We supply control parts to a large toy manufacturer, whose small robots, model cars and light drones need a tiny position-controlled servo. It turns a horn to a commanded angle, or runs round without end as a small drive. The toys fly or run on one lithium cell, so every gram counts. Play is indoors or in dry weather at 0 to 40 °C, and children will jam the horn.

The toy's mounting plate closes round the body in a 16.8 × 8.8 mm opening. Two 1.4 to 1.6 mm screws, 19.7 mm apart and centred on the opening, hold the servo to the plate. The output axis lies on the centre line, square to the plate and 5.85 mm from one screw. Existing horns have the fine 40-tooth, 3.9 mm micro spline and a 1.4 mm centre screw. A three-wire lead ends in a three-way plug of 1.0 mm pitch.

Our customer reopens the price every year. The maker should be a small-mechanism firm with machining, presswork, moulding, wire-part, sintering and assembly departments, and trade suppliers for motors, sensors, bearings, fasteners and electronics.

| Need | Target or limit |
|---|---|
| Yearly volume | 300,000 |
| Delivered price | 1.90 USD |
| Stall torque, 4.2 V | 29.4 mN·m (0.3 kg on a 10 mm arm) |
| Working torque | 10 mN·m |
| Speed, 4.2 V | 60° in 0.06 s |
| Travel | 180° by angle; endless by speed |
| Supply | 2.8 to 4.2 V, at most 0.4 A |
| Mass without horn and lead | at most 2.5 g |
| Length overall | at most 26 mm |
| Room below / above the plate's mounting face | 11.5 / 12 mm |
| Push when fitting the horn | 20 N |
| Side pull at the shaft's end | 6 N |
| Jammed output | 10 minutes without damage |

The designer's answer:

**What the horn asks of the inside**

The stall torque is 0.3 kg × 9.81 × 10 mm = 29.4 N·mm. The speed is 1,000° per second, or 167 rpm. Two other loads matter as much: the 20 N push that seats a horn, and the 6 N side pull of a link 5 mm out at stall. Neither may reach the angle sensor.

The body has to pass a 16.8 × 8.8 opening, so I make it 16.4 × 8.4. With 0.6 walls that leaves 15.2 × 7.2 inside, and this room settles most of the layout.

**Standing the motor up**

A 4 × 8 mm coreless motor gives 0.25 mN·m stalled and 37,600 rpm at 4.2 V. Lying down beside the sensor under the output, it would not fit: 8 for the motor, 2 for its pinion and 6 for the sensor make 16 mm, against 15.2. Wherever it lay, it would also need a right-angle gear pair. Standing up, it takes 4 mm of length beside the sensor, and every axis is parallel.

**Folding 220:1 onto two axes**

37,600 rpm down to 167 is about 225:1. I choose 220:1 in four spur stages: 8:41, 9:41, 9:22 and 7:27. Set out in a row at 4 mm centres, four stages need 16 mm before any wheel's radius is counted. Folded back and forth between the output axis and one pin 4.0 away, they fit. The motor stands 3.92 beyond the pin.

The first two wheels are 6.8 across in a room that is 7.1 wide at its narrowest. Height is shared out by load: the wheels are 0.8, 0.8, 1.55 and 2.65 wide, with 0.25 between them. The gear deck is sunk 0.6 below the upper seam to give the last two stages this width.

At an assumed 87% a stage, 0.25 × 220 × 0.87⁴ = 31.5 mN·m, which is 7% over the need. The last mesh carries 29.4 / 3.18 = 9.3 N at stall. With all of that on one tooth's tip I estimate 48 MPa at the root, and 43 in the third stage, where acetal yields at about 65. At working torque both fall to a third.

**Acetal or metal teeth**

The output gear has a volume of about 115 mm³: 0.16 g in acetal, 0.9 g in steel. Steel there alone would take the servo from 2.2 to 2.9 g, over the limit, and cut teeth would cost far more than moulded ones. All the gears are acetal. The price is that no slip clutch protects them, so a hard blow on the horn can strip a tooth. What blow it must survive is still to be asked of the buyer.

**Holding the output without ball bearings**

A 4 × 7 × 2 ball bearing would replace a plain journal 0.8 long, so it needs 1.2 mm more height. Taken from the last wheel, that would raise the tooth stress to 48 × 2.65 / 1.45 = 88 MPa. A taller tower would avoid this, but the bearing's 0.2 to 0.3 g would take most of what is left under the mass limit. The bearing also costs money, so the journal is plain: 3.9 acetal in a 3.95 hole in the top cover, lengthened by a ring outside.

The lower end is a steel shaft pressed into the output gear. It runs in the deck, carries the loose second gear, and turns the sensor. A 1.8 collar stands on the deck, so a push on the horn goes into the case: 20 N / 1.54 mm² = 13 MPa on nylon. The sensor's rotor is hollow, so the shaft slides through it and passes on no thrust.

At stall, the side pull and the last mesh can together put 4.8 N on the deck journal. At 4.9 mm that bends the 0.7 axle by 24 N·mm, or 700 MPa. Soft stainless would bend, so the shaft is 420 and must be hardened, which the model doesn't state yet.

The other axis is a 0.7 pin of the same steel, pressed 3.2 into the deck. It cannot run right through: the last pinion's root is only 1.2 across, and a bore would leave a sleeve of 0.24 under the most heavily loaded teeth. The third gear therefore runs on the pin's top and on its own 1.1 stub, in a socket in the top cover. The socket's floor lies above the tower's face, so a boss covers it.

**Angle and endless turning**

A magnetic encoder would read the full circle, but it costs more than a carbon potentiometer. The 180° mode needs only part of a 330° track, and the endless mode reads it only to notice a jam. I buy a 6 mm potentiometer without an end stop, and no gear has a stop lug. A sprung lip bears on the shaft's flat to take up lost motion.

**A case in three tiers**

Two halves split lengthwise would cut every bearing hole in two. Three tiers keep each hole whole. Gears go in from above and the motor, potentiometer and board from below, with the deck between.

At 300,000 a year all three are moulded. Nylon fills the 0.6 walls. Every tier draws along the output axis, its outer walls with half a degree of draft, so no mould needs slides. Only the output wheel and the third gear's pinion and stub need the full height, so the roof drops to 14.6 over the motor end. The roof slopes at its end, and the boss has a small dimple.

Two dowels locate the top cover, one in a round hole and one in a short slot. Two 12 mm screws in opposite corners clamp all three tiers. Tongues of the middle case reach into the bottom cover and hold the board down. Round crush ribs grip the motor and potentiometer, which lets bought parts of ordinary tolerance sit without play.

The gears are moulded too, with gate scars sunk in the wheels' undersides. Teeth and bores must hold 0.01 and the centres 0.02, with the case's moulds cut for nylon that has taken up its moisture. This is the hardest demand on the toolroom.

**Board, lead and a jammed horn**

One 0.4 board lies in the bottom cover, its forked end round the motor and its parts facing down. It times the command pulse, reads the potentiometer and drives the motor through an H-bridge. A stalled motor takes 4.2 / 12 = 0.35 A, or 1.5 W. After a second of full drive without movement the controller cuts the duty to a quarter, 0.37 W.

The lead leaves through a notch 0.42 high, which squeezes its 0.5 wires and keeps a pull off the solder.

**Putting it together**

1. The pinion goes on the motor, and the motor up into its sleeve.
2. The pin is pressed in from above, then the sensor shaft and the first three gears are dropped in, greased.
3. The output gear is pressed onto its shaft over an anvil, and the top cover goes on.
4. The potentiometer follows from below, so no pressing force reaches it.
5. The wired board is soldered to its legs, then come the bottom cover and the screws.

The screws give access for inspection; at this price a worn servo is replaced whole.

**Check against the brief**

- Volume: to be tested. Every own plastic part is moulded without slides, but the gears' 0.01 must hold over the whole run.
- Price: not costed. Acetal gears, plain bearings, the potentiometer and two screws serve it.
- Stall torque: 31.5 mN·m calculated; to be tested, since it rests on the assumed efficiency. At 3.7 V it falls to about 27.5.
- Working torque: about 16 MPa estimated at the last teeth; wear to be tested.
- Speed: 37,600 / 220 gives 60° in 0.059 s unloaded; a thin margin, to be tested. A shortfall here or in torque needs a stronger motor.
- Travel: met, 330° of track and no stop. An output left in the 30° gap must first be turned out of it.
- Supply: 0.35 A stalled at 4.2 V, but about 0.38 A at 0 °C, before the board's own current and the motor's tolerance. A full reversal at speed could draw about 0.64 A, so the controller must hold the current to 0.4 A; this, and running at 2.8 V, are to be tested.
- Mass: 2.2 g against 2.5, met.
- Length: 23.3 mm against 26, met.
- Room: 10.3 of 11.5 below and 10.45 of 12 above the mounting face, met.
- Plate, screws, horn and plug: met, with 1.8 ear holes 19.7 apart, the output 9.85 − 4.0 = 5.85 from one, the 40-tooth spline with a 1.1 pilot for the horn's screw, and a plug of 1.0 pitch.
- Horn push: to be tested. The collar's 13 MPa is safe on moist nylon, which yields at about 45, but the shaft's tip alone would press 20 / 0.212 = 94 MPa into the acetal, so the press fit must take at least 7 N. Its grip has to be worked out, or the tip made wider.
- Side pull: to be tested, with the axle at 700 MPa in the worst direction.
- Jam: to be tested for heat. The controller's cut must also act at part drive and in the track's gap, which isn't shown.
- Climate: to be worked out. The meshes allow axes 0.02 too close, which the centres' tolerance uses up, and drying nylon shrinks; more backlash or a steadier plastic may be needed.

The third gear's stub has only 0.35 mm of straight bearing. At stall it sees 6 N / (1.1 × 0.35) = 16 MPa, and I expect wear there first; if a test shows too much, the socket must be deeper.

design.py (build123d, millimetres) builds the pieces and their assembly, and ends with product, the parts list, where each made piece names the folder of its shop programs. Its other words: bodies: what moves as one, the first standing still; joins: how the copies of a body hold; joints: a tree, each at 0 in the pose drawn; couples: gears, screws, belts and cables; cables: drawn only; order: each copy with the way it comes from, and how far; show: about six seconds of the product at work; part_of: the larger machine; yearly: how many are made in a year; spec: the ratings, loads, sizes and flows of such a product; drives: what moves each axis; tools: tool points with their payload.

FILE: design.py
"""Ultra-micro digital servo, 2 g class: three-tier case, coreless motor, four spur stages, potentiometer and board."""

import math

from build123d import *


# Case
LENGTH, WIDTH, HEIGHT = 16.4, 8.4, 17.3
LOWER_SEAM, UPPER_SEAM = 4.2, 10.3
CORNER_R, EDGE_R, BLEND_R, BASE_EDGE_R, SEAM_BREAK = 0.7, 0.15, 0.1, 0.25, 0.04
WALL, RIB, INNER_R, DRAFT = 0.6, 0.5, 0.25, 0.5
RIB_DEPTH, RIB_SETBACK, SIDE_RIB_X, END_RIB_Y, TONGUE_L = 1.0, 0.8, -5.3, 1.6, 1.0

# Fits
# Teeth and bores are precision moulded within 0.01, and the centres and heights within 0.02; the case's moulds are cut for nylon that has taken up its moisture.
RUN, JOURNAL_PLAY, LOCATING_PLAY = 0.03, 0.05, 0.01  # on the diameter: on a steel shaft or the stub, on the output's journal, and on the dowels and the motor's nose
SLIP, END_PLAY, HUB_PLAY = 0.08, 0.1, 0.1  # beside a tongue, under the top cover, and along the second gear
PRESS, PINION_PRESS = 0.02, 0.01  # interference on the diameter: gear pin and output gear, and the thin motor pinion
SEAT_GAP, CRUSH, CRUSH_R = 0.1, 0.045, 0.25  # motor and potentiometer lie clear of their seats and squeeze round ribs; a side
LEAD_IN, SMALL_LEAD_IN = 0.15, 0.05

# Axes
OUTPUT_X, PIN_X = -4.0, 0.0

# Top cover
ROOF_Z, SLOPE_X, SLOPE_END_Z = 14.6, 5.4, 13.3
LOBE_R, LOBE_BLEND = 2.35, 1.2
RING_D, RING_TOP_D, RING_H = 5.7, 5.5, 0.2
BOSS_X, BOSS_L, BOSS_W, BOSS_H, BOSS_DRAFT = 0.5, 3.0, 2.3, 0.7, 8
DIMPLE_X, DIMPLE_D, DIMPLE_FLOOR_D, DIMPLE_DEPTH = 1.1, 1.2, 1.1, 0.3
EAR_SPAN, EAR_T, EAR_END_R, EAR_CORNER_R = 23.3, 0.6, 5.3, 1.0
COVE_R, COVE_END_R, COVE_X = 0.25, 0.52, 7.9
EAR_HOLE_D, EAR_HOLE_PITCH = 1.8, 19.7
THRUST_Z, SOCKET_DEPTH = HEIGHT - WALL, 0.7  # the tower's ceiling and the socket's floor hold the two gear stacks down

# Case screws, set diagonally, and two dowels in the other corners
SCREW_X, SCREW_Y, SCREW_HEAD_D, SCREW_HEAD_H = 7.2, 3.2, 1.8, 0.45
RECESS_R, RECESS_H = 1.15, 0.55
SCREW_D, SCREW_L, SCREW_PITCH, CROSS_L, CROSS_W, CROSS_DEPTH = 1.0, 12.0, 0.25, 1.1, 0.25, 0.35
SCREW_HOLE_D, POST_R, PILOT_D, PILOT_DEPTHS = 1.2, 0.95, 0.8, (2.75, 6.2)  # the tall posts at the shaft end are cored to their tops
SCREW_SPOTS = [(SCREW_X, -SCREW_Y), (-SCREW_X, SCREW_Y)]
DOWEL_D, DOWEL_H, DOWEL_SLOT, DOWEL_CORING_D = 0.8, 1.0, 0.1, 0.6
DOWEL_SPOTS = [(x, -y) for x, y in SCREW_SPOTS]  # the one at the shaft end locates the top cover; the other lies in a slot and clocks it
CORNER_SPOTS = SCREW_SPOTS + DOWEL_SPOTS

# Gear train: (module, pinion teeth, wheel teeth) from the motor to the output, 220:1 in all
# Each mesh runs free with its axes 0.02 too close, and keeps a contact ratio over 1 when all play and the centres' tolerance part them (by 0.07 at most).
STAGES = [(0.16, 8, 41), (0.16, 9, 41), (0.26, 9, 22), (0.23, 7, 27)]
PRESSURE_ANGLE, BACKLASH, TOOTH_CHAMFER = 20, 0.02, 0.1  # half of the backlash comes off each gear; the pinions' tips lead the wheels in
PINION_SHIFTS, PINION_ADDENDUM, WHEEL_ADDENDA = (0.55, 0.5, 0.55, 0.5), 0.85, (1.15, 1.2, 1.1, 1.1)  # in modules
ROOT_GAP, ROOT_ROUND = 0.25, 0.45  # in modules: clearance under the mate's tips, and least height of the round root
FACING = (0, 0, 180, 0)  # the side of each wheel where its pinion stands
RATIOS = [wheel / pinion for _, pinion, wheel in STAGES]
MOTOR_X = PIN_X + STAGES[0][0] * (STAGES[0][1] + STAGES[0][2]) / 2
DECK_Z, DECK_INSET, SEAT_H, SEAT_D = 9.7, 0.65, 0.25, 1.4  # the gear deck is sunk below the seam, which makes room for wide teeth
WHEEL_WIDTHS, WHEEL_GAP, HUB_H, HUB_DS = (0.8, 0.8, 1.55), 0.25, 0.1, (1.15, 1.6)
STUB_D, THIRD_BORE_L = 1.1, 1.3  # the last pinion is too small for a bore: its gear runs on the pin below and on its own stub above
GATES, GATE_RING_R, GATE_DIMPLE_D, GATE_DIMPLE_DEPTH = 3, 1.85, 0.9, 0.2  # the gates' scars lie sunk in each wheel's underside
PIN_D, PIN_L, PIN_POINT = 0.7, 6.5, 0.05
PINION_L, PINION_BORE_L, PINION_HUB_D, PINION_HUB_L = 2.0, 1.1, 1.75, 0.5  # the motor pinion is closed at its top, and a plain hub takes the knurl
FIRST_Z = DECK_Z + SEAT_H
SECOND_Z = FIRST_Z + WHEEL_WIDTHS[0] + WHEEL_GAP
THIRD_Z = SECOND_Z + WHEEL_WIDTHS[1] + WHEEL_GAP
OUTPUT_Z = THIRD_Z + WHEEL_WIDTHS[2] + WHEEL_GAP
OUTPUT_W = THRUST_Z - END_PLAY - HUB_H - OUTPUT_Z
PIN_Z = THIRD_Z + THIRD_BORE_L - END_PLAY - PIN_L

# Output shaft
SHAFT_D, SHAFT_TOP_Z, SHAFT_CHAMFER, SHAFT_CHAMFER_H = 3.9, 20.4, 0.2, 0.4
CROWN_D, CROWN_H, CROWN_R = 1.8, 0.35, 0.3
SERRATIONS, SERRATION_D, SERRATION_DEPTH = 40, 3.88, 0.12  # the horn's seat is the fine micro servo spline, 3.9 with 40 teeth
HORN_HOLE_D, HORN_HOLE_DEPTH = 1.1, 3.2  # pilot for a 1.4 horn screw
SHOULDER_D, CORING_INNER_D, CORING_OUTER_D, CORING_DEPTH = 4.7, 2.0, 3.2, 1.0

# Potentiometer shaft: pressed into the output gear, it carries the second gear and stands on the deck with its collar
# The collar's underside, the shoulder and the tip set the end play of both gears, and are ground within 0.01 of each other.
POT_JOURNAL_D, AXLE_D, COLLAR_D, COLLAR_T, COLLAR_WELL_DEPTH, KEY_FLAT = 1.0, 0.7, 1.8, 0.3, 0.35, 0.3  # the flat lies 0.3 from the axis
PRESS_SEAT_L, PRESS_KNURL_L, PRESS_KNURL_D, PRESS_KNURL_BORE = 1.0, 1.4, 0.67, 0.62  # a plain seat, then a knurl that needs no clocking
COLLAR_Z = DECK_Z - COLLAR_WELL_DEPTH

# Motor, potentiometer and board
MOTOR_D, MOTOR_L, MOTOR_CAP_D, MOTOR_CAP_L, MOTOR_SHAFT_D, MOTOR_NOSE_D, MOTOR_NOSE_H, SLEEVE_L = 4.0, 8.0, 3.9, 1.4, 0.6, 2.0, 0.2, 4.0
KNURL_D, KNURL_RIDGES, RIDGE_R, MOTOR_RIBS = 0.63, 8, 0.05, 6  # the knurl is 0.04 larger than the pinion's bore
POT_W, POT_H, POT_GRIP_L, POT_RIB_Y, POT_CHAMFER = 6.0, 2.4, 2.1, 2.0, 0.2
POT_ROTOR_D, POT_ROTOR_H, LIP_T, LIP_W, LIP_PRELOAD = 2.4, 1.6, 0.2, 1.4, 0.02  # a sprung lip in the hollow rotor bears on the shaft's flat
LEG_W, LEG_T, LEG_PITCH, LEG_Y, LEG_TAIL, LEG_POINT, LEG_HOLE_D = 0.4, 0.25, 1.3, -2.4, 0.4, 0.1, 0.7
BOARD_X0, BOARD_X1, BOARD_W, BOARD_T, BOARD_Z, BOARD_CHAMFER, WIRE_HOLE_D = -7.4, 4.3, 6.9, 0.4, 1.75, 2.0, 0.5
BOARD_FORK_R = MOTOR_D / 2 + SEAT_GAP  # the board's forked end slides along the motor, which guides it onto the legs
CEILING_Z = DECK_Z - WALL
POT_Z = CEILING_Z - WALL  # the deck is twice as thick under the collar
FLAT_TOP_Z = POT_Z - SEAT_GAP  # the shaft's flat runs out below the deck and clear of the rotor
MOTOR_Z = WALL + SEAT_GAP + MOTOR_L  # the bottom cover shuts the motor in
PINION_Z = MOTOR_Z + MOTOR_NOSE_H + SEAT_GAP
BOARD_TOP_Z = BOARD_Z + BOARD_T
POT_HOLES = [(OUTPUT_X + k * LEG_PITCH, LEG_Y) for k in (-1, 0, 1)]  # supply, wiper and ground

# Wires and plug
LEAD_D, LEAD_PITCH, LEAD_Y, LEAD_BEND_R = 0.5, 0.55, 0.85, 1.55
NOTCH_Y, NOTCH_W, NOTCH_H = 0.95, 1.9, 0.42  # the seam pinches the lead, which takes a pull off its joints
LEAD_OUTER_X, LEAD_INNER_X, LOOP_R = -5.95, -5.0, 5.0
LEAD_HOLES = [(LEAD_OUTER_X, LEAD_Y - LEAD_PITCH), (LEAD_INNER_X, LEAD_Y), (LEAD_OUTER_X, LEAD_Y + LEAD_PITCH)]  # ground, supply, signal
MOTOR_WIRE_D, MOTOR_WIRE_R, MOTOR_WIRE_Z, MOTOR_WIRE_ANGLES, MOTOR_LOOP_ZS = 0.3, 1.0, 1.3, (-70, -50), (3.4, 3.9)
MOTOR_HOLES = [(0.9, -2.5), (-0.2, -2.5)]
PLUG_W, PLUG_L, PLUG_H, PLUG_PITCH, PLUG_NOSE_L, PLUG_NOSE_H = 4.0, 5.0, 2.8, 1.0, 3.0, 2.1  # JST SH housing, three ways
PLUG_CELL, PLUG_CELL_Z = (0.6, 1.0, 0.8), 1.1
PLUG_X, PLUG_Y = -2.0, 4.6

UP = (Align.CENTER, Align.CENTER, Align.MIN)
DOWN = (Align.CENTER, Align.CENTER, Align.MAX)


def level(z):
    return Plane.XY.offset(z)


def top_edges(builder):
    return builder.edges().group_by(Axis.Z)[-1]


def bottom_edges(builder):
    return builder.edges().group_by(Axis.Z)[0]


def circles_at(builder, z, d):
    return [e for e in builder.edges().filter_by(GeomType.CIRCLE) if abs(e.arc_center.Z - z) < 1e-4 and abs(e.radius - d / 2) < 1e-4]


def drafted(plan, z0, z1, angle=DRAFT):
    """The plan drawn from z0 to z1, narrowing by the draft."""
    way = math.copysign(1, z1 - z0)
    with BuildPart() as prisms:
        for face in plan.faces():
            with BuildPart() as prism:
                extrude(level(z0) * face, abs(z1 - z0), dir=(0, 0, way))
                draft(prism.faces().filter_by(Plane.XY, reverse=True), Plane((0, 0, z0), z_dir=(0, 0, way)), angle)
    return prisms.part


def room(plan, z0, z1):
    """A pocket that opens at z0, with a rounded floor at z1."""
    with BuildPart() as pocket:
        add(drafted(plan, z0, z1))
        fillet(top_edges(pocket) if z1 > z0 else bottom_edges(pocket), EDGE_R)
    return pocket.part


def corner_plan(radius, spots):
    """Corners of the case, each rounded about its screw or dowel and running out past both walls."""
    side = radius + 2
    with BuildSketch() as plan:
        with Locations([(x + math.copysign(side / 2 - radius / 2, x), y + math.copysign(side / 2 - radius / 2, y)) for x, y in spots]):
            RectangleRounded(side + radius, side + radius, radius)
    return plan.sketch


def case_plan(inset=0.0, post_r=0.0, spots=SCREW_SPOTS):
    """The case's outline, set in by inset; with post_r it passes inside the posts at those spots."""
    with BuildSketch() as plan:
        RectangleRounded(LENGTH - 2 * inset, WIDTH - 2 * inset, max(CORNER_R - inset, INNER_R))
        if post_r:
            add(corner_plan(post_r, spots), mode=Mode.SUBTRACT)
    return plan.sketch


def tower_plan(inset=0.0, post_r=0.0):
    """The gear tower: square at the outer end, round about the output, with a lobe about the gear pin."""
    big, small, apart, end = WIDTH / 2 - inset, LOBE_R - inset, PIN_X - OUTPUT_X, inset - LENGTH / 2
    along = (apart**2 + big**2 - small**2) / (2 * apart)
    waist_x, waist_y = OUTPUT_X + along, math.sqrt(big**2 - along**2)
    with BuildSketch() as plan:
        with BuildLine():
            Polyline((OUTPUT_X, -big), (end, -big), (end, big), (OUTPUT_X, big))
            RadiusArc((OUTPUT_X, big), (waist_x, waist_y), big)
            ThreePointArc((waist_x, waist_y), (PIN_X + small, 0), (waist_x, -waist_y))
            RadiusArc((waist_x, -waist_y), (OUTPUT_X, -big), big)
        make_face()
        fillet(plan.vertices().group_by(Axis.X)[-1], LOBE_BLEND + inset)
        fillet(plan.vertices().group_by(Axis.X)[0], max(CORNER_R - inset, INNER_R))
        if post_r:
            add(corner_plan(post_r, CORNER_SPOTS), mode=Mode.SUBTRACT)
    return plan.sketch


def ear_plan():
    with BuildSketch() as plan:
        root = EAR_SPAN / 2 - EAR_END_R + math.sqrt(EAR_END_R**2 - (WIDTH / 2) ** 2)
        with BuildLine():
            Line((-root, -WIDTH / 2), (root, -WIDTH / 2))
            ThreePointArc((root, -WIDTH / 2), (EAR_SPAN / 2, 0), (root, WIDTH / 2))
            Line((root, WIDTH / 2), (-root, WIDTH / 2))
            ThreePointArc((-root, WIDTH / 2), (-EAR_SPAN / 2, 0), (-root, -WIDTH / 2))
        make_face()
        fillet(plan.vertices(), EAR_CORNER_R)
    return plan.sketch


def roof_block(inset=0.0, post_r=0.0):
    """The low part of the top cover with its sloping end, or the room in it."""
    fall = math.atan2(ROOF_Z - SLOPE_END_Z, LENGTH / 2 - SLOPE_X)
    slope = Plane((SLOPE_X, 0, ROOF_Z), z_dir=(math.sin(fall), 0, math.cos(fall)))
    with BuildPart() as block:
        add(drafted(case_plan(inset, post_r, CORNER_SPOTS), UPPER_SEAM, ROOF_Z - inset))
        split(bisect_by=slope.offset(-inset), keep=Keep.BOTTOM)
        fillet([e for e in block.edges() if e.bounding_box().min.Z > UPPER_SEAM + 1 and abs(e.center().Y) + abs(e.center().X - SLOPE_X) > 1], EDGE_R)
    return block.part


def tower_block(inset=0.0, post_r=0.0):
    """The gear tower, or the room in it."""
    with BuildPart() as block:
        add(drafted(tower_plan(inset, post_r), UPPER_SEAM, HEIGHT - inset))
        fillet(top_edges(block), EDGE_R)
    return block.part


def ear_cove():
    """The blend at an ear's root, which runs out into the case's round corners."""
    half = WIDTH / 2 - CORNER_R
    with BuildSketch(Plane.XZ) as section:
        Rectangle(COVE_END_R, COVE_R, align=Align.MIN)
        with Locations((COVE_END_R, COVE_R)):
            Circle(COVE_R, mode=Mode.SUBTRACT)
    with BuildPart() as cove:
        extrude(section.sketch, half, both=True)
        for side in (-1, 1):
            revolve(Pos(0, side * half) * section.sketch, Axis((0, side * half, 0), (0, 0, side)), 120)
    return cove.part


def tower_foot():
    """The blend between the tower and the low deck, which runs out at the case's sides."""
    with BuildPart() as foot:
        add(drafted(tower_plan(), UPPER_SEAM, HEIGHT - WALL))
        with Locations((0, 0, ROOF_Z)):
            Box(2 * LENGTH, 2 * WIDTH, WALL, align=DOWN)
        on_roof = [e for e in foot.edges().filter_by(Plane.XY) if abs(e.center().Z - ROOF_Z) < 1e-4]
        fillet([e for e in on_roof if abs(e.center().X) < LENGTH - WALL and abs(e.center().Y) < WIDTH - WALL], EDGE_R)
        with Locations((OUTPUT_X, 0, ROOF_Z)):
            Box(SLOPE_X - OUTPUT_X - WALL, WIDTH - 2 * INNER_R, WALL, align=(Align.MIN, Align.CENTER, Align.CENTER), mode=Mode.INTERSECT)
    return foot.part


def make_top_cover():
    with BuildPart() as cover:
        add(drafted(ear_plan(), UPPER_SEAM, UPPER_SEAM + EAR_T))
        fillet(top_edges(cover), EDGE_R)
        add(roof_block())
        add(tower_block())
        add(tower_foot())
        with Locations((0, 0, UPPER_SEAM + EAR_T)), PolarLocations(COVE_X, 2):
            add(ear_cove())
        with Locations((OUTPUT_X, 0, HEIGHT)):  # ring round the shaft
            Cone(RING_D / 2, RING_TOP_D / 2, RING_H, align=UP)
        fillet(circles_at(cover, HEIGHT, RING_D) + circles_at(cover, HEIGHT + RING_H, RING_TOP_D), BLEND_R)
        with BuildSketch(mode=Mode.PRIVATE) as boss:  # oblong boss over the third gear's socket
            with Locations((BOSS_X, 0)):
                SlotOverall(BOSS_L, BOSS_W)
        add(drafted(boss.sketch, HEIGHT, HEIGHT + BOSS_H, BOSS_DRAFT))
        fillet(top_edges(cover), EDGE_R)
        fillet(cover.faces().filter_by(Plane.XY).filter_by_position(Axis.Z, HEIGHT - BLEND_R, HEIGHT + BLEND_R)[0].inner_wires().sort_by(Axis.X)[-1].edges(), BLEND_R)
        with Locations((DIMPLE_X, 0, HEIGHT + BOSS_H)):
            Cone(DIMPLE_FLOOR_D / 2, DIMPLE_D / 2, DIMPLE_DEPTH, align=DOWN, mode=Mode.SUBTRACT)
        with Locations((-EAR_HOLE_PITCH / 2, 0, UPPER_SEAM), (EAR_HOLE_PITCH / 2, 0, UPPER_SEAM)):
            Cylinder(EAR_HOLE_D / 2, EAR_T, align=UP, mode=Mode.SUBTRACT)

        # gear room, journal, socket, screw pilots and dowel holes
        add(roof_block(WALL, POST_R), mode=Mode.SUBTRACT)
        add(tower_block(WALL, POST_R), mode=Mode.SUBTRACT)
        with Locations((OUTPUT_X, 0, THRUST_Z)):
            Cylinder((SHAFT_D + JOURNAL_PLAY) / 2, WALL + RING_H, align=UP, mode=Mode.SUBTRACT)
        with Locations((PIN_X, 0, THRUST_Z)):
            Cylinder((STUB_D + RUN) / 2, SOCKET_DEPTH, align=UP, mode=Mode.SUBTRACT)
        chamfer(circles_at(cover, THRUST_Z, SHAFT_D + JOURNAL_PLAY) + circles_at(cover, THRUST_Z, STUB_D + RUN), LEAD_IN)
        for (x, y), depth in zip(SCREW_SPOTS, PILOT_DEPTHS):
            with Locations((x, y, UPPER_SEAM)):
                Cylinder(PILOT_D / 2, depth, align=UP, mode=Mode.SUBTRACT)
        with BuildSketch(level(UPPER_SEAM)), Locations(DOWEL_SPOTS[0]):
            SlotCenterToCenter(DOWEL_SLOT, DOWEL_D + LOCATING_PLAY)
        extrude(amount=PILOT_DEPTHS[0], mode=Mode.SUBTRACT)
        with Locations((*DOWEL_SPOTS[1], UPPER_SEAM)):
            Cylinder((DOWEL_D + LOCATING_PLAY) / 2, PILOT_DEPTHS[1], align=UP, mode=Mode.SUBTRACT)
        chamfer(circles_at(cover, UPPER_SEAM, PILOT_D) + circles_at(cover, UPPER_SEAM, DOWEL_D + LOCATING_PLAY), LEAD_IN)
    return cover.part


def side_rib_plan():
    with BuildSketch() as plan:
        with Locations([(x, side * (WIDTH / 2 - RIB_SETBACK)) for x in (SIDE_RIB_X, MOTOR_X) for side in (-1, 1)]):
            Rectangle(WALL, RIB_DEPTH)
    return plan.sketch


def beside_tongues():
    """Where the bottom cover's wall lies."""
    with BuildSketch() as plan:
        Rectangle(LENGTH + WALL, WIDTH + WALL)
        add(case_plan(WALL + SLIP), mode=Mode.SUBTRACT)
    return plan.sketch


def crush_rib(length):
    """A round rib that hangs from z = 0, pointed at its free end to lead the part in."""
    with BuildPart() as rib:
        Cylinder(CRUSH_R, length, align=DOWN)
        chamfer(bottom_edges(rib), CRUSH_R - SMALL_LEAD_IN)
    return rib.part


def make_middle_case():
    frame_z = POT_Z - POT_GRIP_L
    pocket_r, sleeve_r = POT_W / 2 + SEAT_GAP, MOTOR_D / 2 + SEAT_GAP
    with BuildPart() as case:
        add(drafted(case_plan(), LOWER_SEAM, UPPER_SEAM))
        chamfer(bottom_edges(case), SEAM_BREAK)

        # sunk gear deck with the first gear's seat, and the dowels for the top cover
        add(room(case_plan(DECK_INSET, POST_R, CORNER_SPOTS), UPPER_SEAM, DECK_Z), mode=Mode.SUBTRACT)
        with Locations((PIN_X, 0, DECK_Z)):
            Cylinder(SEAT_D / 2, SEAT_H, align=UP)
        with Locations([(x, y, UPPER_SEAM) for x, y in DOWEL_SPOTS]):
            Cylinder(DOWEL_D / 2, DOWEL_H, align=UP)
        chamfer(top_edges(case), LEAD_IN)

        # room under the deck
        add(room(case_plan(WALL, POST_R), LOWER_SEAM, CEILING_Z), mode=Mode.SUBTRACT)
        with BuildSketch(level(CEILING_Z)):  # pad that bears a push on the output
            add(case_plan(WALL / 2))
            split(bisect_by=Plane.YZ.offset(OUTPUT_X + pocket_r), keep=Keep.BOTTOM)
        extrude(amount=POT_Z - CEILING_Z)
        with BuildSketch(level(CEILING_Z)):  # cross wall behind the potentiometer, and three backings for crush ribs
            with Locations((OUTPUT_X + pocket_r + RIB / 2, 0)):
                Rectangle(RIB, WIDTH - WALL)
            with Locations((OUTPUT_X, 0)), PolarLocations(pocket_r, 3, 90, 270):
                Rectangle(WALL, WALL, align=(Align.MIN, Align.CENTER))
        extrude(amount=frame_z - CEILING_Z)
        with BuildSketch(level(CEILING_Z)), Locations((PIN_X, 0)):  # boss of the gear pin with its tie
            Circle(PIN_D / 2 + RIB)
            Rectangle(MOTOR_X - PIN_X, RIB, align=(Align.MIN, Align.CENTER))
        extrude(amount=PIN_Z - WALL - CEILING_Z)
        with BuildSketch(mode=Mode.PRIVATE) as sleeve:  # motor sleeve, tied to both walls
            with Locations((MOTOR_X, 0)):
                Circle(sleeve_r + WALL)
                Rectangle(WALL, WIDTH - WALL)
        add(drafted(sleeve.sketch, CEILING_Z, MOTOR_Z - SLEEVE_L))

        # ribs that run on as tongues into the bottom cover; the four at the sides hold the board down
        add(drafted(side_rib_plan(), CEILING_Z, BOARD_TOP_Z))
        with BuildSketch(mode=Mode.PRIVATE) as end_ribs:
            with Locations([(side * (LENGTH / 2 - RIB_SETBACK + SEAT_GAP), side * END_RIB_Y) for side in (-1, 1)]):
                Rectangle(RIB_DEPTH - 2 * SEAT_GAP, WALL)
        add(drafted(end_ribs.sketch, CEILING_Z, LOWER_SEAM - TONGUE_L))
        extrude(level(BOARD_TOP_Z) * beside_tongues(), LOWER_SEAM - BOARD_TOP_Z, dir=(0, 0, 1), mode=Mode.SUBTRACT)
        tips = [e for e in case.edges() if e.bounding_box().max.Z < LOWER_SEAM - WALL]
        chamfer([e for e in tips if min(LENGTH / 2 - abs(e.center().X), WIDTH / 2 - abs(e.center().Y)) < WALL + 1.5 * SLIP], LEAD_IN)

        # seats and holes
        with Locations((MOTOR_X, 0, MOTOR_Z)):
            Cylinder(sleeve_r, SLEEVE_L, align=DOWN, mode=Mode.SUBTRACT)
            Cylinder((MOTOR_NOSE_D + LOCATING_PLAY) / 2, DECK_Z - MOTOR_Z, align=UP, mode=Mode.SUBTRACT)
        with Locations((OUTPUT_X, 0, COLLAR_Z)):
            Cylinder(COLLAR_D / 2 + SEAT_GAP, COLLAR_WELL_DEPTH, align=UP, mode=Mode.SUBTRACT)
            Cylinder((POT_JOURNAL_D + RUN) / 2, COLLAR_Z - POT_Z, align=DOWN, mode=Mode.SUBTRACT)
        with Locations((PIN_X, 0, PIN_Z)):
            Cylinder((PIN_D - PRESS) / 2, FIRST_Z - PIN_Z, align=UP, mode=Mode.SUBTRACT)
        with Locations([(x, y, LOWER_SEAM) for x, y in SCREW_SPOTS]):
            Cylinder(SCREW_HOLE_D / 2, UPPER_SEAM - LOWER_SEAM, align=UP, mode=Mode.SUBTRACT)
        with Locations([(x, y, POT_Z) for x, y in DOWEL_SPOTS]):  # coring under the dowels
            Cylinder(DOWEL_CORING_D / 2, DECK_Z - POT_Z, align=UP, mode=Mode.SUBTRACT)
        chamfer(circles_at(case, FIRST_Z, PIN_D - PRESS), LEAD_IN)
        chamfer(circles_at(case, COLLAR_Z, POT_JOURNAL_D + RUN) + circles_at(case, MOTOR_Z, MOTOR_NOSE_D + LOCATING_PLAY), SMALL_LEAD_IN)

        # crush ribs round the motor and the potentiometer
        with Locations((MOTOR_X, 0, MOTOR_Z)), PolarLocations(MOTOR_D / 2 - CRUSH + CRUSH_R, MOTOR_RIBS):
            add(crush_rib(SLEEVE_L - LEAD_IN))
        out = POT_W / 2 - CRUSH + CRUSH_R
        with Locations((OUTPUT_X, 0, POT_Z)), Locations((-out, 0), (0, -out), (0, out), (out, -POT_RIB_Y), (out, POT_RIB_Y)):
            add(crush_rib(POT_GRIP_L - LEAD_IN))
    return case.part


def make_bottom_cover():
    with BuildPart() as cover:
        add(drafted(case_plan(), LOWER_SEAM, 0))
        fillet(bottom_edges(cover), BASE_EDGE_R)
        chamfer(top_edges(cover), SEAM_BREAK)
        extrude(corner_plan(RECESS_R, SCREW_SPOTS), RECESS_H, dir=(0, 0, 1), mode=Mode.SUBTRACT)  # recesses for the screw heads

        # room, with a step over each recess, ledges for the board, screw holes and the lead's notch
        add(room(case_plan(WALL, POST_R), LOWER_SEAM, WALL), mode=Mode.SUBTRACT)
        with BuildSketch(level(WALL)):
            add(corner_plan(RECESS_R + WALL, SCREW_SPOTS))
            add(case_plan(WALL / 2), mode=Mode.INTERSECT)
        extrude(amount=RECESS_H)
        add(drafted(side_rib_plan(), WALL, BOARD_Z - SEAT_GAP))
        with Locations([(x, y, RECESS_H) for x, y in SCREW_SPOTS]):
            Cylinder(SCREW_HOLE_D / 2, LOWER_SEAM - RECESS_H, align=UP, mode=Mode.SUBTRACT)
        with Locations((-LENGTH / 2, NOTCH_Y, LOWER_SEAM)):
            Box(3 * WALL, NOTCH_W, NOTCH_H, align=DOWN, mode=Mode.SUBTRACT)
    return cover.part


def involute(angle):
    return math.tan(angle) - angle


def stage_radii(stage):
    """Profile shift, tip radius and root radius of the pinion, then of the wheel, whose shift makes up the distance between the axes."""
    module, pinion, wheel = STAGES[stage]
    angle, centres = math.radians(PRESSURE_ANGLE), PIN_X - OUTPUT_X if stage else MOTOR_X - PIN_X
    working_angle = math.acos(module * (pinion + wheel) / 2 * math.cos(angle) / centres)
    pinion_shift = PINION_SHIFTS[stage]
    wheel_shift = (involute(working_angle) - involute(angle)) * (pinion + wheel) / (2 * math.tan(angle)) - pinion_shift
    pinion_tip = module * (pinion / 2 + pinion_shift + PINION_ADDENDUM)
    wheel_tip = module * (wheel / 2 + wheel_shift + WHEEL_ADDENDA[stage])
    floor = centres - module * ROOT_GAP
    return (pinion_shift, pinion_tip, floor - wheel_tip), (wheel_shift, wheel_tip, floor - pinion_tip)


def gear_plan(module, teeth, shift, tip_r, root_r):
    """Involute teeth, one of them on +X. The round roots undercut a small pinion enough to clear its wheel's tips."""
    angle = math.radians(PRESSURE_ANGLE)
    pitch_r = module * teeth / 2
    base_r = pitch_r * math.cos(angle)
    thickness = module * (math.pi / 2 + 2 * shift * math.tan(angle)) - BACKLASH / 2

    def point(r, tooth, side):
        half = thickness / (2 * pitch_r) + involute(angle) - involute(math.acos(min(base_r / r, 1)))
        turn = 2 * math.pi * tooth / teeth + side * half
        return r * math.cos(turn), r * math.sin(turn)

    foot_r = max(base_r, root_r + ROOT_ROUND * module)
    radii = [foot_r + (tip_r - foot_r) * (k / 4) ** 2 for k in range(5)]
    with BuildSketch() as plan:
        with BuildLine():
            for tooth in range(teeth):
                for side in (-1, 1):
                    Spline([point(r, tooth, side) for r in radii])
                RadiusArc(point(tip_r, tooth, -1), point(tip_r, tooth, 1), -tip_r)
                ThreePointArc(point(foot_r, tooth, 1), point(root_r, tooth + 0.5, 0), point(foot_r, tooth + 1, -1))
        make_face()
    return plan.sketch


def pinion_plan(stage):
    module, teeth, _ = STAGES[stage]
    return gear_plan(module, teeth, *stage_radii(stage)[0]).rotate(Axis.Z, FACING[stage] + 180)


def wheel_plan(stage):
    module, _, teeth = STAGES[stage]
    return gear_plan(module, teeth, *stage_radii(stage)[1]).rotate(Axis.Z, FACING[stage] + 180 / teeth)


def pinion_teeth(stage, z0, z1):
    """A pinion from z0 to z1, its tips chamfered at the top, where the wheel comes down into mesh."""
    end_r = stage_radii(stage)[0][1] - TOOTH_CHAMFER
    with BuildPart() as teeth:
        extrude(level(z0) * pinion_plan(stage), z1 - z0, dir=(0, 0, 1))
        with Locations((0, 0, z1)):
            Cone(end_r + z1 - z0, end_r, z1 - z0, align=DOWN, mode=Mode.INTERSECT)
    return teeth.part


def wheel_teeth(stage, width):
    """A wheel on z = 0, with the dimples of its gates."""
    with BuildPart() as wheel:
        extrude(wheel_plan(stage), width, dir=(0, 0, 1))
        with PolarLocations(GATE_RING_R, GATES):
            Cylinder(GATE_DIMPLE_D / 2, GATE_DIMPLE_DEPTH, align=UP, mode=Mode.SUBTRACT)
    return wheel.part


def compound_gear(stage, height, shaft_d):
    """The wheel of one stage under the pinion of the next, with a thrust hub on top and a bore right through."""
    with BuildPart() as gear:
        add(wheel_teeth(stage, WHEEL_WIDTHS[stage]))
        add(pinion_teeth(stage + 1, WHEEL_WIDTHS[stage], height - HUB_H))
        Cylinder(HUB_DS[stage] / 2, height, align=UP)
        Cylinder((shaft_d + RUN) / 2, height, align=UP, mode=Mode.SUBTRACT)
        chamfer(circles_at(gear, 0, shaft_d + RUN), SMALL_LEAD_IN)
    return gear.part


def make_first_gear():
    return compound_gear(0, THIRD_Z - FIRST_Z, PIN_D)


def make_second_gear():
    return compound_gear(1, OUTPUT_Z - HUB_PLAY - SECOND_Z, AXLE_D)


def make_third_gear():
    with BuildPart() as gear:
        Cylinder(STUB_D / 2, THRUST_Z + SOCKET_DEPTH - END_PLAY - THIRD_Z, align=UP)
        chamfer(top_edges(gear), TOOTH_CHAMFER)
        add(wheel_teeth(2, WHEEL_WIDTHS[2]))
        add(pinion_teeth(3, WHEEL_WIDTHS[2], OUTPUT_Z + OUTPUT_W - THIRD_Z))
        Cylinder((PIN_D + RUN) / 2, THIRD_BORE_L, align=UP, mode=Mode.SUBTRACT)
        chamfer(circles_at(gear, 0, PIN_D + RUN), SMALL_LEAD_IN)
    return gear.part


def make_motor_pinion():
    with BuildPart() as pinion:
        Cylinder(PINION_HUB_D / 2, PINION_HUB_L, align=UP)
        add(pinion_teeth(0, PINION_HUB_L, PINION_L))
        Cylinder((MOTOR_SHAFT_D - PINION_PRESS) / 2, PINION_BORE_L, align=UP, mode=Mode.SUBTRACT)
        chamfer(circles_at(pinion, 0, MOTOR_SHAFT_D - PINION_PRESS), SMALL_LEAD_IN)
    return pinion.part


def serration_plan():
    """The horn's spline, round at its crests and roots."""
    def point(tooth, depth):
        r, turn = SERRATION_D / 2 - depth * SERRATION_DEPTH, 2 * math.pi * tooth / SERRATIONS
        return r * math.cos(turn), r * math.sin(turn)

    with BuildSketch() as plan:
        with BuildLine():
            for tooth in range(SERRATIONS):
                ThreePointArc(point(tooth - 0.25, 0.5), point(tooth, 0), point(tooth + 0.25, 0.5))
                ThreePointArc(point(tooth + 0.25, 0.5), point(tooth + 0.5, 1), point(tooth + 0.75, 0.5))
        make_face()
    return plan.sketch


def make_output_gear():
    top, shoulder, journal, r = SHAFT_TOP_Z - OUTPUT_Z, OUTPUT_W + HUB_H, HEIGHT + RING_H - OUTPUT_Z, SHAFT_D / 2
    with BuildPart() as gear:
        with BuildSketch(Plane.XZ) as section:  # thrust shoulder, journal, chamfered end and crown
            Polygon((0, OUTPUT_W), (SHOULDER_D / 2, OUTPUT_W), (SHOULDER_D / 2, shoulder), (r, shoulder), (r, top - SHAFT_CHAMFER_H), (r - SHAFT_CHAMFER, top),
                    (CROWN_D / 2, top + CROWN_H), (0, top + CROWN_H), align=None)
            fillet([v for v in section.vertices() if v.X > 0 and v.Y > top - SHAFT_CHAMFER_H / 2], CROWN_R)
        revolve(axis=Axis.Z)
        with BuildSketch(level(journal)):
            Circle(SHAFT_D)
            add(serration_plan(), mode=Mode.SUBTRACT)
        extrude(amount=top, mode=Mode.SUBTRACT)
        with Locations((0, 0, top + CROWN_H)):
            Cylinder(HORN_HOLE_D / 2, HORN_HOLE_DEPTH, align=DOWN, mode=Mode.SUBTRACT)
        fillet(circles_at(gear, top + CROWN_H, HORN_HOLE_D) + circles_at(gear, top + CROWN_H - HORN_HOLE_DEPTH, HORN_HOLE_D), INNER_R)

        # wheel with its coring, and the stepped bore for the potentiometer shaft
        add(wheel_teeth(3, OUTPUT_W))
        with BuildSketch():
            Circle(CORING_OUTER_D / 2)
            Circle(CORING_INNER_D / 2, mode=Mode.SUBTRACT)
        extrude(amount=CORING_DEPTH, mode=Mode.SUBTRACT)
        fillet(circles_at(gear, CORING_DEPTH, CORING_OUTER_D) + circles_at(gear, CORING_DEPTH, CORING_INNER_D), INNER_R)
        Cylinder(PRESS_KNURL_BORE / 2, PRESS_SEAT_L + PRESS_KNURL_L, align=UP, mode=Mode.SUBTRACT)
        Cylinder((AXLE_D - PRESS) / 2, PRESS_SEAT_L, align=UP, mode=Mode.SUBTRACT)
        chamfer(circles_at(gear, 0, AXLE_D - PRESS), SMALL_LEAD_IN)
    return gear.part


def make_gear_pin():
    with BuildPart() as pin:
        Cylinder(PIN_D / 2, PIN_L, align=UP)
        chamfer(pin.edges().filter_by(GeomType.CIRCLE), PIN_POINT)
    return pin.part


def make_control_board():
    """Drawn with its parts on top; it lies face down in the case, so its y is the case's -y."""
    with BuildPart() as board:
        with BuildSketch() as plan:
            with Locations((BOARD_X0, 0)):
                Rectangle(BOARD_X1 - BOARD_X0, BOARD_W, align=(Align.MIN, Align.CENTER))
            chamfer(plan.vertices().group_by(Axis.X)[0].sort_by(Axis.Y)[0], BOARD_CHAMFER)  # clear of the screw post
            with Locations((MOTOR_X, 0)):
                Circle(BOARD_FORK_R, mode=Mode.SUBTRACT)
            for holes, d in ((LEAD_HOLES + MOTOR_HOLES, WIRE_HOLE_D), (POT_HOLES, LEG_HOLE_D)):
                with Locations([(x, -y) for x, y in holes]):
                    Circle(d / 2, mode=Mode.SUBTRACT)
        extrude(amount=BOARD_T)
    return board.part


def make_motor():
    """The can of a coreless motor 4 x 8, its front face on z = 0."""
    with BuildPart() as can:
        Cylinder(MOTOR_D / 2, MOTOR_L - MOTOR_CAP_L, align=DOWN)
        fillet(top_edges(can), INNER_R)
        Cylinder(MOTOR_NOSE_D / 2, MOTOR_NOSE_H, align=UP)
        chamfer(top_edges(can), SMALL_LEAD_IN)
        with Locations((0, 0, MOTOR_NOSE_H)):
            Hole((MOTOR_SHAFT_D + LOCATING_PLAY) / 2)
    return can.part


def make_motor_end_cap():
    """It carries the brushes, and the two wires leave its side."""
    with BuildPart() as cap:
        Cylinder(MOTOR_CAP_D / 2, MOTOR_CAP_L, align=UP)
        chamfer(bottom_edges(cap), LEAD_IN)
    return cap.part


def knurl_ridges(d, length):
    """The ridges of a straight knurl on z = 0, pointed at the top, which goes in first."""
    with BuildPart() as ridges:
        with PolarLocations(d / 2 - RIDGE_R, KNURL_RIDGES):
            Cylinder(RIDGE_R, length, align=UP)
        chamfer(top_edges(ridges), 0.8 * RIDGE_R)
    return ridges.part


def make_motor_rotor():
    """The shaft, with a short straight knurl that bites into the pinion's hub."""
    with BuildPart() as shaft:
        with Locations((0, 0, MOTOR_CAP_L - MOTOR_L)):
            Cylinder(MOTOR_SHAFT_D / 2, MOTOR_L - MOTOR_CAP_L + PINION_Z - MOTOR_Z + PINION_BORE_L, align=UP)
        chamfer(top_edges(shaft), SMALL_LEAD_IN)
        with Locations((0, 0, PINION_Z - MOTOR_Z)):
            add(knurl_ridges(KNURL_D, PINION_HUB_L))
    return shaft.part


def make_potentiometer():
    """It bears on the rim of its front face, on z = 0, and its square side keys it in the pocket."""
    with BuildPart() as pot:
        with BuildSketch():
            Circle(POT_W / 2)
            Rectangle(POT_W / 2, POT_W, align=(Align.MIN, Align.CENTER))
        extrude(amount=-POT_H)
        chamfer(top_edges(pot), POT_CHAMFER)
        Cylinder(POT_W / 2 - WALL, SEAT_GAP, align=DOWN, mode=Mode.SUBTRACT)
        Hole(POT_JOURNAL_D / 2 + SEAT_GAP)
        with Locations((0, 0, -POT_H / 2)):  # the rotor is shut in between the body's two faces
            Cylinder((POT_ROTOR_D + RUN) / 2, POT_ROTOR_H + RUN, mode=Mode.SUBTRACT)
    return pot.part


def make_potentiometer_rotor():
    """Open at both ends: the shaft slides through it and passes on no thrust, and the lip on its flat leaves no lost motion."""
    with BuildPart() as rotor:
        with BuildSketch(level(-POT_H / 2)):
            Circle(POT_ROTOR_D / 2)
            Circle((POT_JOURNAL_D + RUN) / 2, mode=Mode.SUBTRACT)
            with Locations((KEY_FLAT - LIP_PRELOAD, 0)):
                Rectangle(2 * LIP_T, LIP_W, align=(Align.MIN, Align.CENTER), mode=Mode.SUBTRACT)
                Rectangle(LIP_T, LIP_W, align=(Align.MIN, Align.CENTER))
        extrude(amount=POT_ROTOR_H / 2, both=True)
        chamfer([e for e in top_edges(rotor).filter_by(Axis.Y) if e.center().X < KEY_FLAT], LEAD_IN)
    return rotor.part


def make_potentiometer_leg():
    with BuildPart() as leg:
        Box(LEG_W, LEG_T, POT_Z - POT_H - BOARD_Z + LEG_TAIL, align=DOWN)
        chamfer(bottom_edges(leg), LEG_POINT)
    return leg.part


def make_potentiometer_shaft():
    """The output's lower journal and the second gear's axle. Its collar, on z = 0, leads a push on the horn into the deck, past gear and potentiometer."""
    knurl_z = OUTPUT_Z + PRESS_SEAT_L - COLLAR_Z
    with BuildPart() as shaft:
        with Locations((0, 0, POT_Z - POT_H - COLLAR_Z)):
            Cylinder(POT_JOURNAL_D / 2, SECOND_Z - POT_Z + POT_H, align=UP)
        chamfer(bottom_edges(shaft), LEAD_IN)
        Cylinder(COLLAR_D / 2, COLLAR_T, align=UP)
        Cylinder(AXLE_D / 2, knurl_z - SMALL_LEAD_IN, align=UP)
        with Locations((0, 0, knurl_z)):
            Cone(AXLE_D / 2, PRESS_KNURL_BORE / 2, SMALL_LEAD_IN, align=DOWN)
            Cylinder(PRESS_KNURL_BORE / 2, PRESS_KNURL_L, align=UP)
            chamfer(top_edges(shaft), SMALL_LEAD_IN)
            add(knurl_ridges(PRESS_KNURL_D, PRESS_KNURL_L - LEAD_IN))
        with Locations((KEY_FLAT, 0, FLAT_TOP_Z - COLLAR_Z)):
            Box(POT_JOURNAL_D, POT_JOURNAL_D, 2 * POT_H, align=(Align.MIN, Align.CENTER, Align.MAX), mode=Mode.SUBTRACT)
    return shaft.part


def make_case_screw():
    """Thread-forming micro screw with a flat pan head and a PH000 cross recess."""
    with BuildPart() as screw:
        Cylinder(SCREW_HEAD_D / 2, SCREW_HEAD_H, align=UP)
        fillet(top_edges(screw), INNER_R)
        Cylinder(SCREW_D / 2, SCREW_L, align=DOWN)
        chamfer(bottom_edges(screw), LEAD_IN)
        with BuildSketch(level(SCREW_HEAD_H)):
            Rectangle(CROSS_L, CROSS_W)
            Rectangle(CROSS_W, CROSS_L)
        extrude(amount=-CROSS_DEPTH, mode=Mode.SUBTRACT)
    return screw.part


def make_plug():
    """JST SH housing, its wires entering at y = 0."""
    with BuildPart() as plug:
        Box(PLUG_W, PLUG_L - PLUG_NOSE_L, PLUG_H, align=(Align.CENTER, Align.MIN, Align.MIN))
        Box(PLUG_W, PLUG_L, PLUG_NOSE_H, align=(Align.CENTER, Align.MIN, Align.MIN))  # the nose lies off centre, which keys it
        chamfer(plug.edges().group_by(Axis.Y)[-1], LEAD_IN)
        for y, side in ((0, Align.MIN), (PLUG_L, Align.MAX)):
            with Locations([(k * PLUG_PITCH, y, PLUG_CELL_Z) for k in (-1, 0, 1)]):
                Box(*PLUG_CELL, align=(Align.CENTER, side, Align.CENTER), mode=Mode.SUBTRACT)
    return plug.part


def lead_way(k):
    """Wire k of the lead: up from its pad, through the notch at the lower seam, and in a loop behind the case to the plug."""
    (x, y), z, wall_x, side = LEAD_HOLES[k], LOWER_SEAM - NOTCH_H / 2, WALL - LENGTH / 2, k - 1
    turn_x, turn_y = wall_x - LEAD_BEND_R - LEAD_PITCH, LEAD_Y + LEAD_PITCH + LEAD_BEND_R
    plug_y, plug_z = PLUG_Y + PLUG_CELL_Z, PLUG_W / 2
    loop_y, loop_z, twist = plug_y + LOOP_R, plug_z + side * LEAD_PITCH, side * LEAD_PITCH * math.sqrt(0.5)
    way = [
        ([x, y, BOARD_TOP_Z], [0, 0, 1]),
        ([x - LEAD_BEND_R, y, z], [-1, 0, 0]),
        ([wall_x, y, z], [-1, 0, 0]),
        ([turn_x + side * LEAD_PITCH, turn_y, z], [0, 1, 0]),
        ([turn_x + twist, (turn_y + loop_y) / 2, (z + plug_z) / 2 + twist], [0, 1, -0.4]),
        ([turn_x, loop_y, loop_z], [0, 1, 0]),
        ([turn_x + LOOP_R, loop_y + LOOP_R, loop_z], [1, 0, 0]),
        ([0, loop_y + LOOP_R, loop_z], [1, 0, 0]),
        ([LOOP_R, loop_y, loop_z], [0, -1, 0]),
        ([0, plug_y, plug_z + side * PLUG_PITCH], [-1, 0, 0]),
        ([PLUG_X - PLUG_CELL[1], plug_y, plug_z + side * PLUG_PITCH], [-1, 0, 0]),
    ]
    return [["case", point, heading] for point, heading in way]


def motor_wire_way(k):
    """Wire k of the motor: out of the end cap and in a slack loop over to its hole, long enough to be soldered with the board aside."""
    x, y = math.cos(math.radians(MOTOR_WIRE_ANGLES[k])), math.sin(math.radians(MOTOR_WIRE_ANGLES[k]))
    (hole_x, hole_y), top, cap_r = MOTOR_HOLES[k], MOTOR_LOOP_ZS[k], MOTOR_CAP_D / 2
    rise_x, rise_y = MOTOR_X + x * (cap_r + MOTOR_WIRE_R), y * (cap_r + MOTOR_WIRE_R)
    way = [
        ([MOTOR_X + x * cap_r, y * cap_r, MOTOR_WIRE_Z], [x, y, 0]),
        ([rise_x, rise_y, MOTOR_WIRE_Z + MOTOR_WIRE_R], [0, 0, 1]),
        ([rise_x, rise_y, top - MOTOR_WIRE_R], [0, 0, 1]),
        ([rise_x - MOTOR_WIRE_R, hole_y, top], [-1, 0, 0]),
        ([hole_x + MOTOR_WIRE_R, hole_y, top], [-1, 0, 0]),
        ([hole_x, hole_y, top - MOTOR_WIRE_R], [0, 0, -1]),
        ([hole_x, hole_y, BOARD_TOP_Z], [0, 0, -1]),
    ]
    return [["case", point, heading] for point, heading in way]

if __name__ == "__main__":
    screw, leg = make_case_screw(), make_potentiometer_leg()
    assembly = Compound(children=[
        Location() * make_middle_case(),  # Middle case-1
        Location() * make_top_cover(),  # Top cover-1
        Location() * make_bottom_cover(),  # Bottom cover-1
        Location((OUTPUT_X, 0, OUTPUT_Z)) * make_output_gear(),  # Output gear-1
        Location((PIN_X, 0, THIRD_Z)) * make_third_gear(),  # Third gear-1
        Location((OUTPUT_X, 0, SECOND_Z)) * make_second_gear(),  # Second gear-1
        Location((PIN_X, 0, FIRST_Z)) * make_first_gear(),  # First gear-1
        Location((MOTOR_X, 0, PINION_Z)) * make_motor_pinion(),  # Motor pinion-1
        Location((PIN_X, 0, PIN_Z)) * make_gear_pin(),  # Gear pin-1
        Location((OUTPUT_X, 0, COLLAR_Z)) * make_potentiometer_shaft(),  # Potentiometer shaft-1
        Location((MOTOR_X, 0, MOTOR_Z)) * make_motor(),  # Motor-1
        Location((MOTOR_X, 0, MOTOR_Z - MOTOR_L)) * make_motor_end_cap(),  # Motor end cap-1
        Location((MOTOR_X, 0, MOTOR_Z)) * make_motor_rotor(),  # Motor rotor-1
        Location((OUTPUT_X, 0, POT_Z)) * make_potentiometer(),  # Potentiometer-1
        Location((OUTPUT_X, 0, POT_Z)) * make_potentiometer_rotor(),  # Potentiometer rotor-1
        *[Location((x, y, POT_Z - POT_H)) * leg for x, y in POT_HOLES],  # Potentiometer leg
        Location((0, 0, BOARD_TOP_Z), (180, 0, 0)) * make_control_board(),  # Control board-1
        *[Location((x, y, RECESS_H), (180, 0, 0)) * screw for x, y in SCREW_SPOTS],  # Case screw
        Location(Plane((PLUG_X, PLUG_Y, PLUG_W / 2), x_dir=(0, 0, -1), z_dir=(0, 1, 0))) * make_plug(),  # Plug-1
    ])

MOTOR = "coreless motor 4 x 8, knurled shaft 0.6, 4.2 V, 12 ohm, 37600 rpm at 60 mA, 0.35 A and 0.25 mN m stalled"
POTENTIOMETER = "feedback potentiometer 6 mm, 5k, turns 360 deg without end stop, three legs, one wiper on 330 deg of carbon track, hollow rotor for a D shaft 1.0"
LEGS = [f"Potentiometer leg-{k + 1}" for k in range(len(POT_HOLES))]
BLACK, WHITE = "#232326 plastic", "#ecebe6 plastic"
FROM_ABOVE, FROM_BELOW = [0, 0, 1], [0, 0, -1]

product = {
    "name": "Ultra-micro digital servo, 2 g",
    "yearly": 300000,
    "part_of": "toy robot, small drone or model car",
    "pieces": {  # the case is of nylon, which fills its 0.6 walls
        "Top cover": {"folder": "top_cover", "material": "PA6", "finish": BLACK},
        "Middle case": {"folder": "middle_case", "material": "PA6", "finish": BLACK},
        "Bottom cover": {"folder": "bottom_cover", "material": "PA6", "finish": BLACK},
        "Output gear": {"folder": "output_gear", "material": "acetal (POM)", "finish": WHITE},
        "Third gear": {"folder": "third_gear", "material": "acetal (POM)", "finish": WHITE},
        "Second gear": {"folder": "second_gear", "material": "acetal (POM)", "finish": WHITE},
        "First gear": {"folder": "first_gear", "material": "acetal (POM)", "finish": WHITE},
        "Motor pinion": {"folder": "motor_pinion", "material": "acetal (POM)", "finish": WHITE},
        "Gear pin": {"folder": "gear_pin", "material": "stainless steel 420", "finish": "stainless steel"},
        "Potentiometer shaft": {"folder": "potentiometer_shaft", "material": "stainless steel 420", "finish": "stainless steel"},
        "Control board": {"folder": "control_board", "material": "FR4", "finish": "green"},
        "Motor": {"bought": MOTOR, "material": "steel, nickel plated", "finish": "nickel", "grams": 0.43},
        "Motor end cap": {"bought": MOTOR, "material": "PBT", "finish": "black plastic", "grams": 0.03},
        "Motor rotor": {"bought": MOTOR, "material": "stainless steel", "finish": "steel", "grams": 0.018},
        "Potentiometer": {"bought": POTENTIOMETER, "material": "PBT", "finish": "green plastic", "grams": 0.15},
        "Potentiometer leg": {"bought": POTENTIOMETER, "material": "brass, tinned", "finish": "tin", "grams": 0.005},
        "Potentiometer rotor": {"bought": POTENTIOMETER, "material": "PBT", "finish": "black plastic", "grams": 0.012},
        "Case screw": {"bought": "thread-forming micro screw 1 x 12, pan head 1.8, cross recess", "material": "steel, nickel plated", "finish": "nickel", "grams": 0.07,
                       "threads": [{"male": True, "d": SCREW_D, "pitch": -SCREW_PITCH, "from": [0, 0, 0], "to": [0, 0, -SCREW_L]}]},
        "Plug": {"bought": "JST SH plug, 3 ways, 1.0 pitch, on the supply lead, 4.2 V 1 A", "material": "PBT", "finish": "white plastic", "grams": 0.06},
    },
    "bodies": {
        "case": ["Middle case-1"],
        "output": ["Output gear-1", "Potentiometer shaft-1", "Potentiometer rotor-1"],
        "third gear": ["Third gear-1"],
        "second gear": ["Second gear-1"],
        "first gear": ["First gear-1"],
        "rotor": ["Motor rotor-1", "Motor pinion-1"],
    },
    "joins": [
        ["Motor-1", "Middle case-1", "press"],  # between crush ribs, and shut in by the bottom cover
        ["Potentiometer-1", "Middle case-1", "press"],  # between crush ribs, keyed by its square side
        ["Gear pin-1", "Middle case-1", "press"],  # shut in between two blind holes; it carries no torque
        ["Motor pinion-1", "Motor rotor-1", "press"],  # on the knurl
        ["Output gear-1", "Potentiometer shaft-1", "press"],  # on the plain seat and the knurl, until the shaft's tip meets the bore's floor
        *[[leg, "Control board-1", "solder"] for leg in LEGS],
    ],
    "joints": [
        {"name": "output", "type": "hinge", "on": "case", "moves": "output", "at": [OUTPUT_X, 0, HEIGHT], "axis": [0, 0, 1]},  # no stop: it turns all round
        {"name": "third gear", "type": "hinge", "on": "case", "moves": "third gear", "at": [PIN_X, 0, THIRD_Z], "axis": [0, 0, 1]},
        {"name": "second gear", "type": "hinge", "on": "case", "moves": "second gear", "at": [OUTPUT_X, 0, SECOND_Z], "axis": [0, 0, 1]},
        {"name": "first gear", "type": "hinge", "on": "case", "moves": "first gear", "at": [PIN_X, 0, FIRST_Z], "axis": [0, 0, 1]},
        {"name": "rotor", "type": "hinge", "on": "case", "moves": "rotor", "at": [MOTOR_X, 0, MOTOR_Z], "axis": [0, 0, 1]},
    ],
    "couples": [  # teeth, bores, hubs, collar and both journals carry a trace of silicone grease
        {"follows": "third gear", "drive": "output", "ratio": -RATIOS[3], "between": ["Third gear-1", "Output gear-1"]},
        {"follows": "second gear", "drive": "third gear", "ratio": -RATIOS[2], "between": ["Second gear-1", "Third gear-1"]},
        {"follows": "first gear", "drive": "second gear", "ratio": -RATIOS[1], "between": ["First gear-1", "Second gear-1"]},
        {"follows": "rotor", "drive": "first gear", "ratio": -RATIOS[0], "between": ["Motor pinion-1", "First gear-1"]},
    ],
    # With the whole load on one tooth's tip, the third stage bears 43 MPa at peak and the last 48 (15 and 16 at rated torque), where acetal yields at 65.
    "drives": [{"joint": "output", "by": ["Motor-1", "Motor rotor-1"], "rated": 0.01, "peak": 0.0294, "speed": 1000, "brake": False}],
    "tools": [{"on": "Output gear-1", "at": [OUTPUT_X, 0, SHAFT_TOP_Z], "payload_kg": 0.3}],  # 0.3 kg stalls it on a 10 mm horn, which is not a piece here
    # One rail: 2.8 to 4.2 V from the host's protected lithium cell, 60 mA running and 350 mA stalled, by the red and brown wires (32 AWG) and the 1 A plug.
    # Command: yellow wire, 500 to 2500 us every 20 ms, through R1 to the controller U1, which is programmed through three pads on the board.
    # Motor: the H-bridge U2 (1.8 A, with its own cut-off for shorts and heat), by its red and blue wires.
    # Stall: after 1 s of full drive without movement U1 cuts the duty to a quarter (0.37 W, can under 70 C) until the output moves or the command changes.
    # Feedback: the potentiometer's three legs; the wiper goes to U1's converter.
    # Modes, set over the yellow wire: the pulse gives an angle (180 deg, or up to 320 of the track), or speed and direction through 360 deg without end.
    # There is no brake and no stop button: cutting the supply stops it.
    "cables": [
        *[{"d": LEAD_D, "finish": f"{colour} plastic", "through": lead_way(k)} for k, colour in enumerate(("brown", "red", "yellow"))],
        *[{"d": MOTOR_WIRE_D, "finish": f"{colour} plastic", "through": motor_wire_way(k)} for k, colour in enumerate(("red", "blue"))],
    ],
    "order": [
        {"put": ["Middle case-1"]},
        {"group": "motor", "steps": [{"put": ["Motor-1", "Motor end cap-1", "Motor rotor-1"]}, {"put": ["Motor pinion-1"], "from": FROM_ABOVE, "travel": 3}]},
        {"put": ["@motor"], "from": FROM_BELOW, "travel": 12},
        {"put": ["Gear pin-1"], "from": FROM_ABOVE, "travel": 10},
        {"put": ["Potentiometer shaft-1"], "from": FROM_ABOVE, "travel": 12},
        {"put": ["First gear-1"], "from": FROM_ABOVE, "travel": 9},
        {"put": ["Second gear-1"], "from": FROM_ABOVE, "travel": 8},
        {"put": ["Third gear-1"], "from": FROM_ABOVE, "travel": 8},
        {"put": ["Output gear-1"], "from": FROM_ABOVE, "travel": 6},  # with an anvil under the shaft's free end, which holds its flat at neutral
        {"put": ["Top cover-1"], "from": FROM_ABOVE, "travel": 12},
        {"put": ["Potentiometer-1", "Potentiometer rotor-1", *LEGS], "from": FROM_BELOW, "travel": 9},  # at neutral; the flat is seen through the rotor
        {"put": ["Control board-1"], "from": FROM_BELOW, "travel": 4},  # lead and motor wires are soldered before, the legs after
        {"put": ["Plug-1"], "from": FROM_ABOVE, "travel": 4},
        {"put": ["Bottom cover-1"], "from": FROM_BELOW, "travel": 6},
        {"put": ["Case screw-1", "Case screw-2"], "from": FROM_BELOW, "travel": 14},
    ],
    "show": [
        {"move": {"output": 90}, "seconds": 1},
        {"move": {"output": -90}, "seconds": 1.5},
        {"move": {"output": 0}, "seconds": 1},
        {"move": {"output": 360}, "seconds": 2.5, "steady": True},
    ],
    "spec": {
        "size": [EAR_SPAN, None, SHAFT_TOP_Z + CROWN_H],
        "grams": 2.2,
        "volts": 4.2,
        "watts": 1.5,
        "mates": [["Top cover-1", f"holes {EAR_HOLE_PITCH}"]],
        "loads": [
            {"joint": "output", "newton_metres": 0.0294},
            {"on": "Output gear-1", "newtons": 20, "way": [0, 0, -1], "at": [OUTPUT_X, 0, SHAFT_TOP_Z]},  # a thumb pushes the horn on
            {"on": "Output gear-1", "newtons": 6, "way": [0, 1, 0], "at": [OUTPUT_X, 0, SHAFT_TOP_Z]},  # a link 5 mm out on the horn, stalled
        ],
    },
}
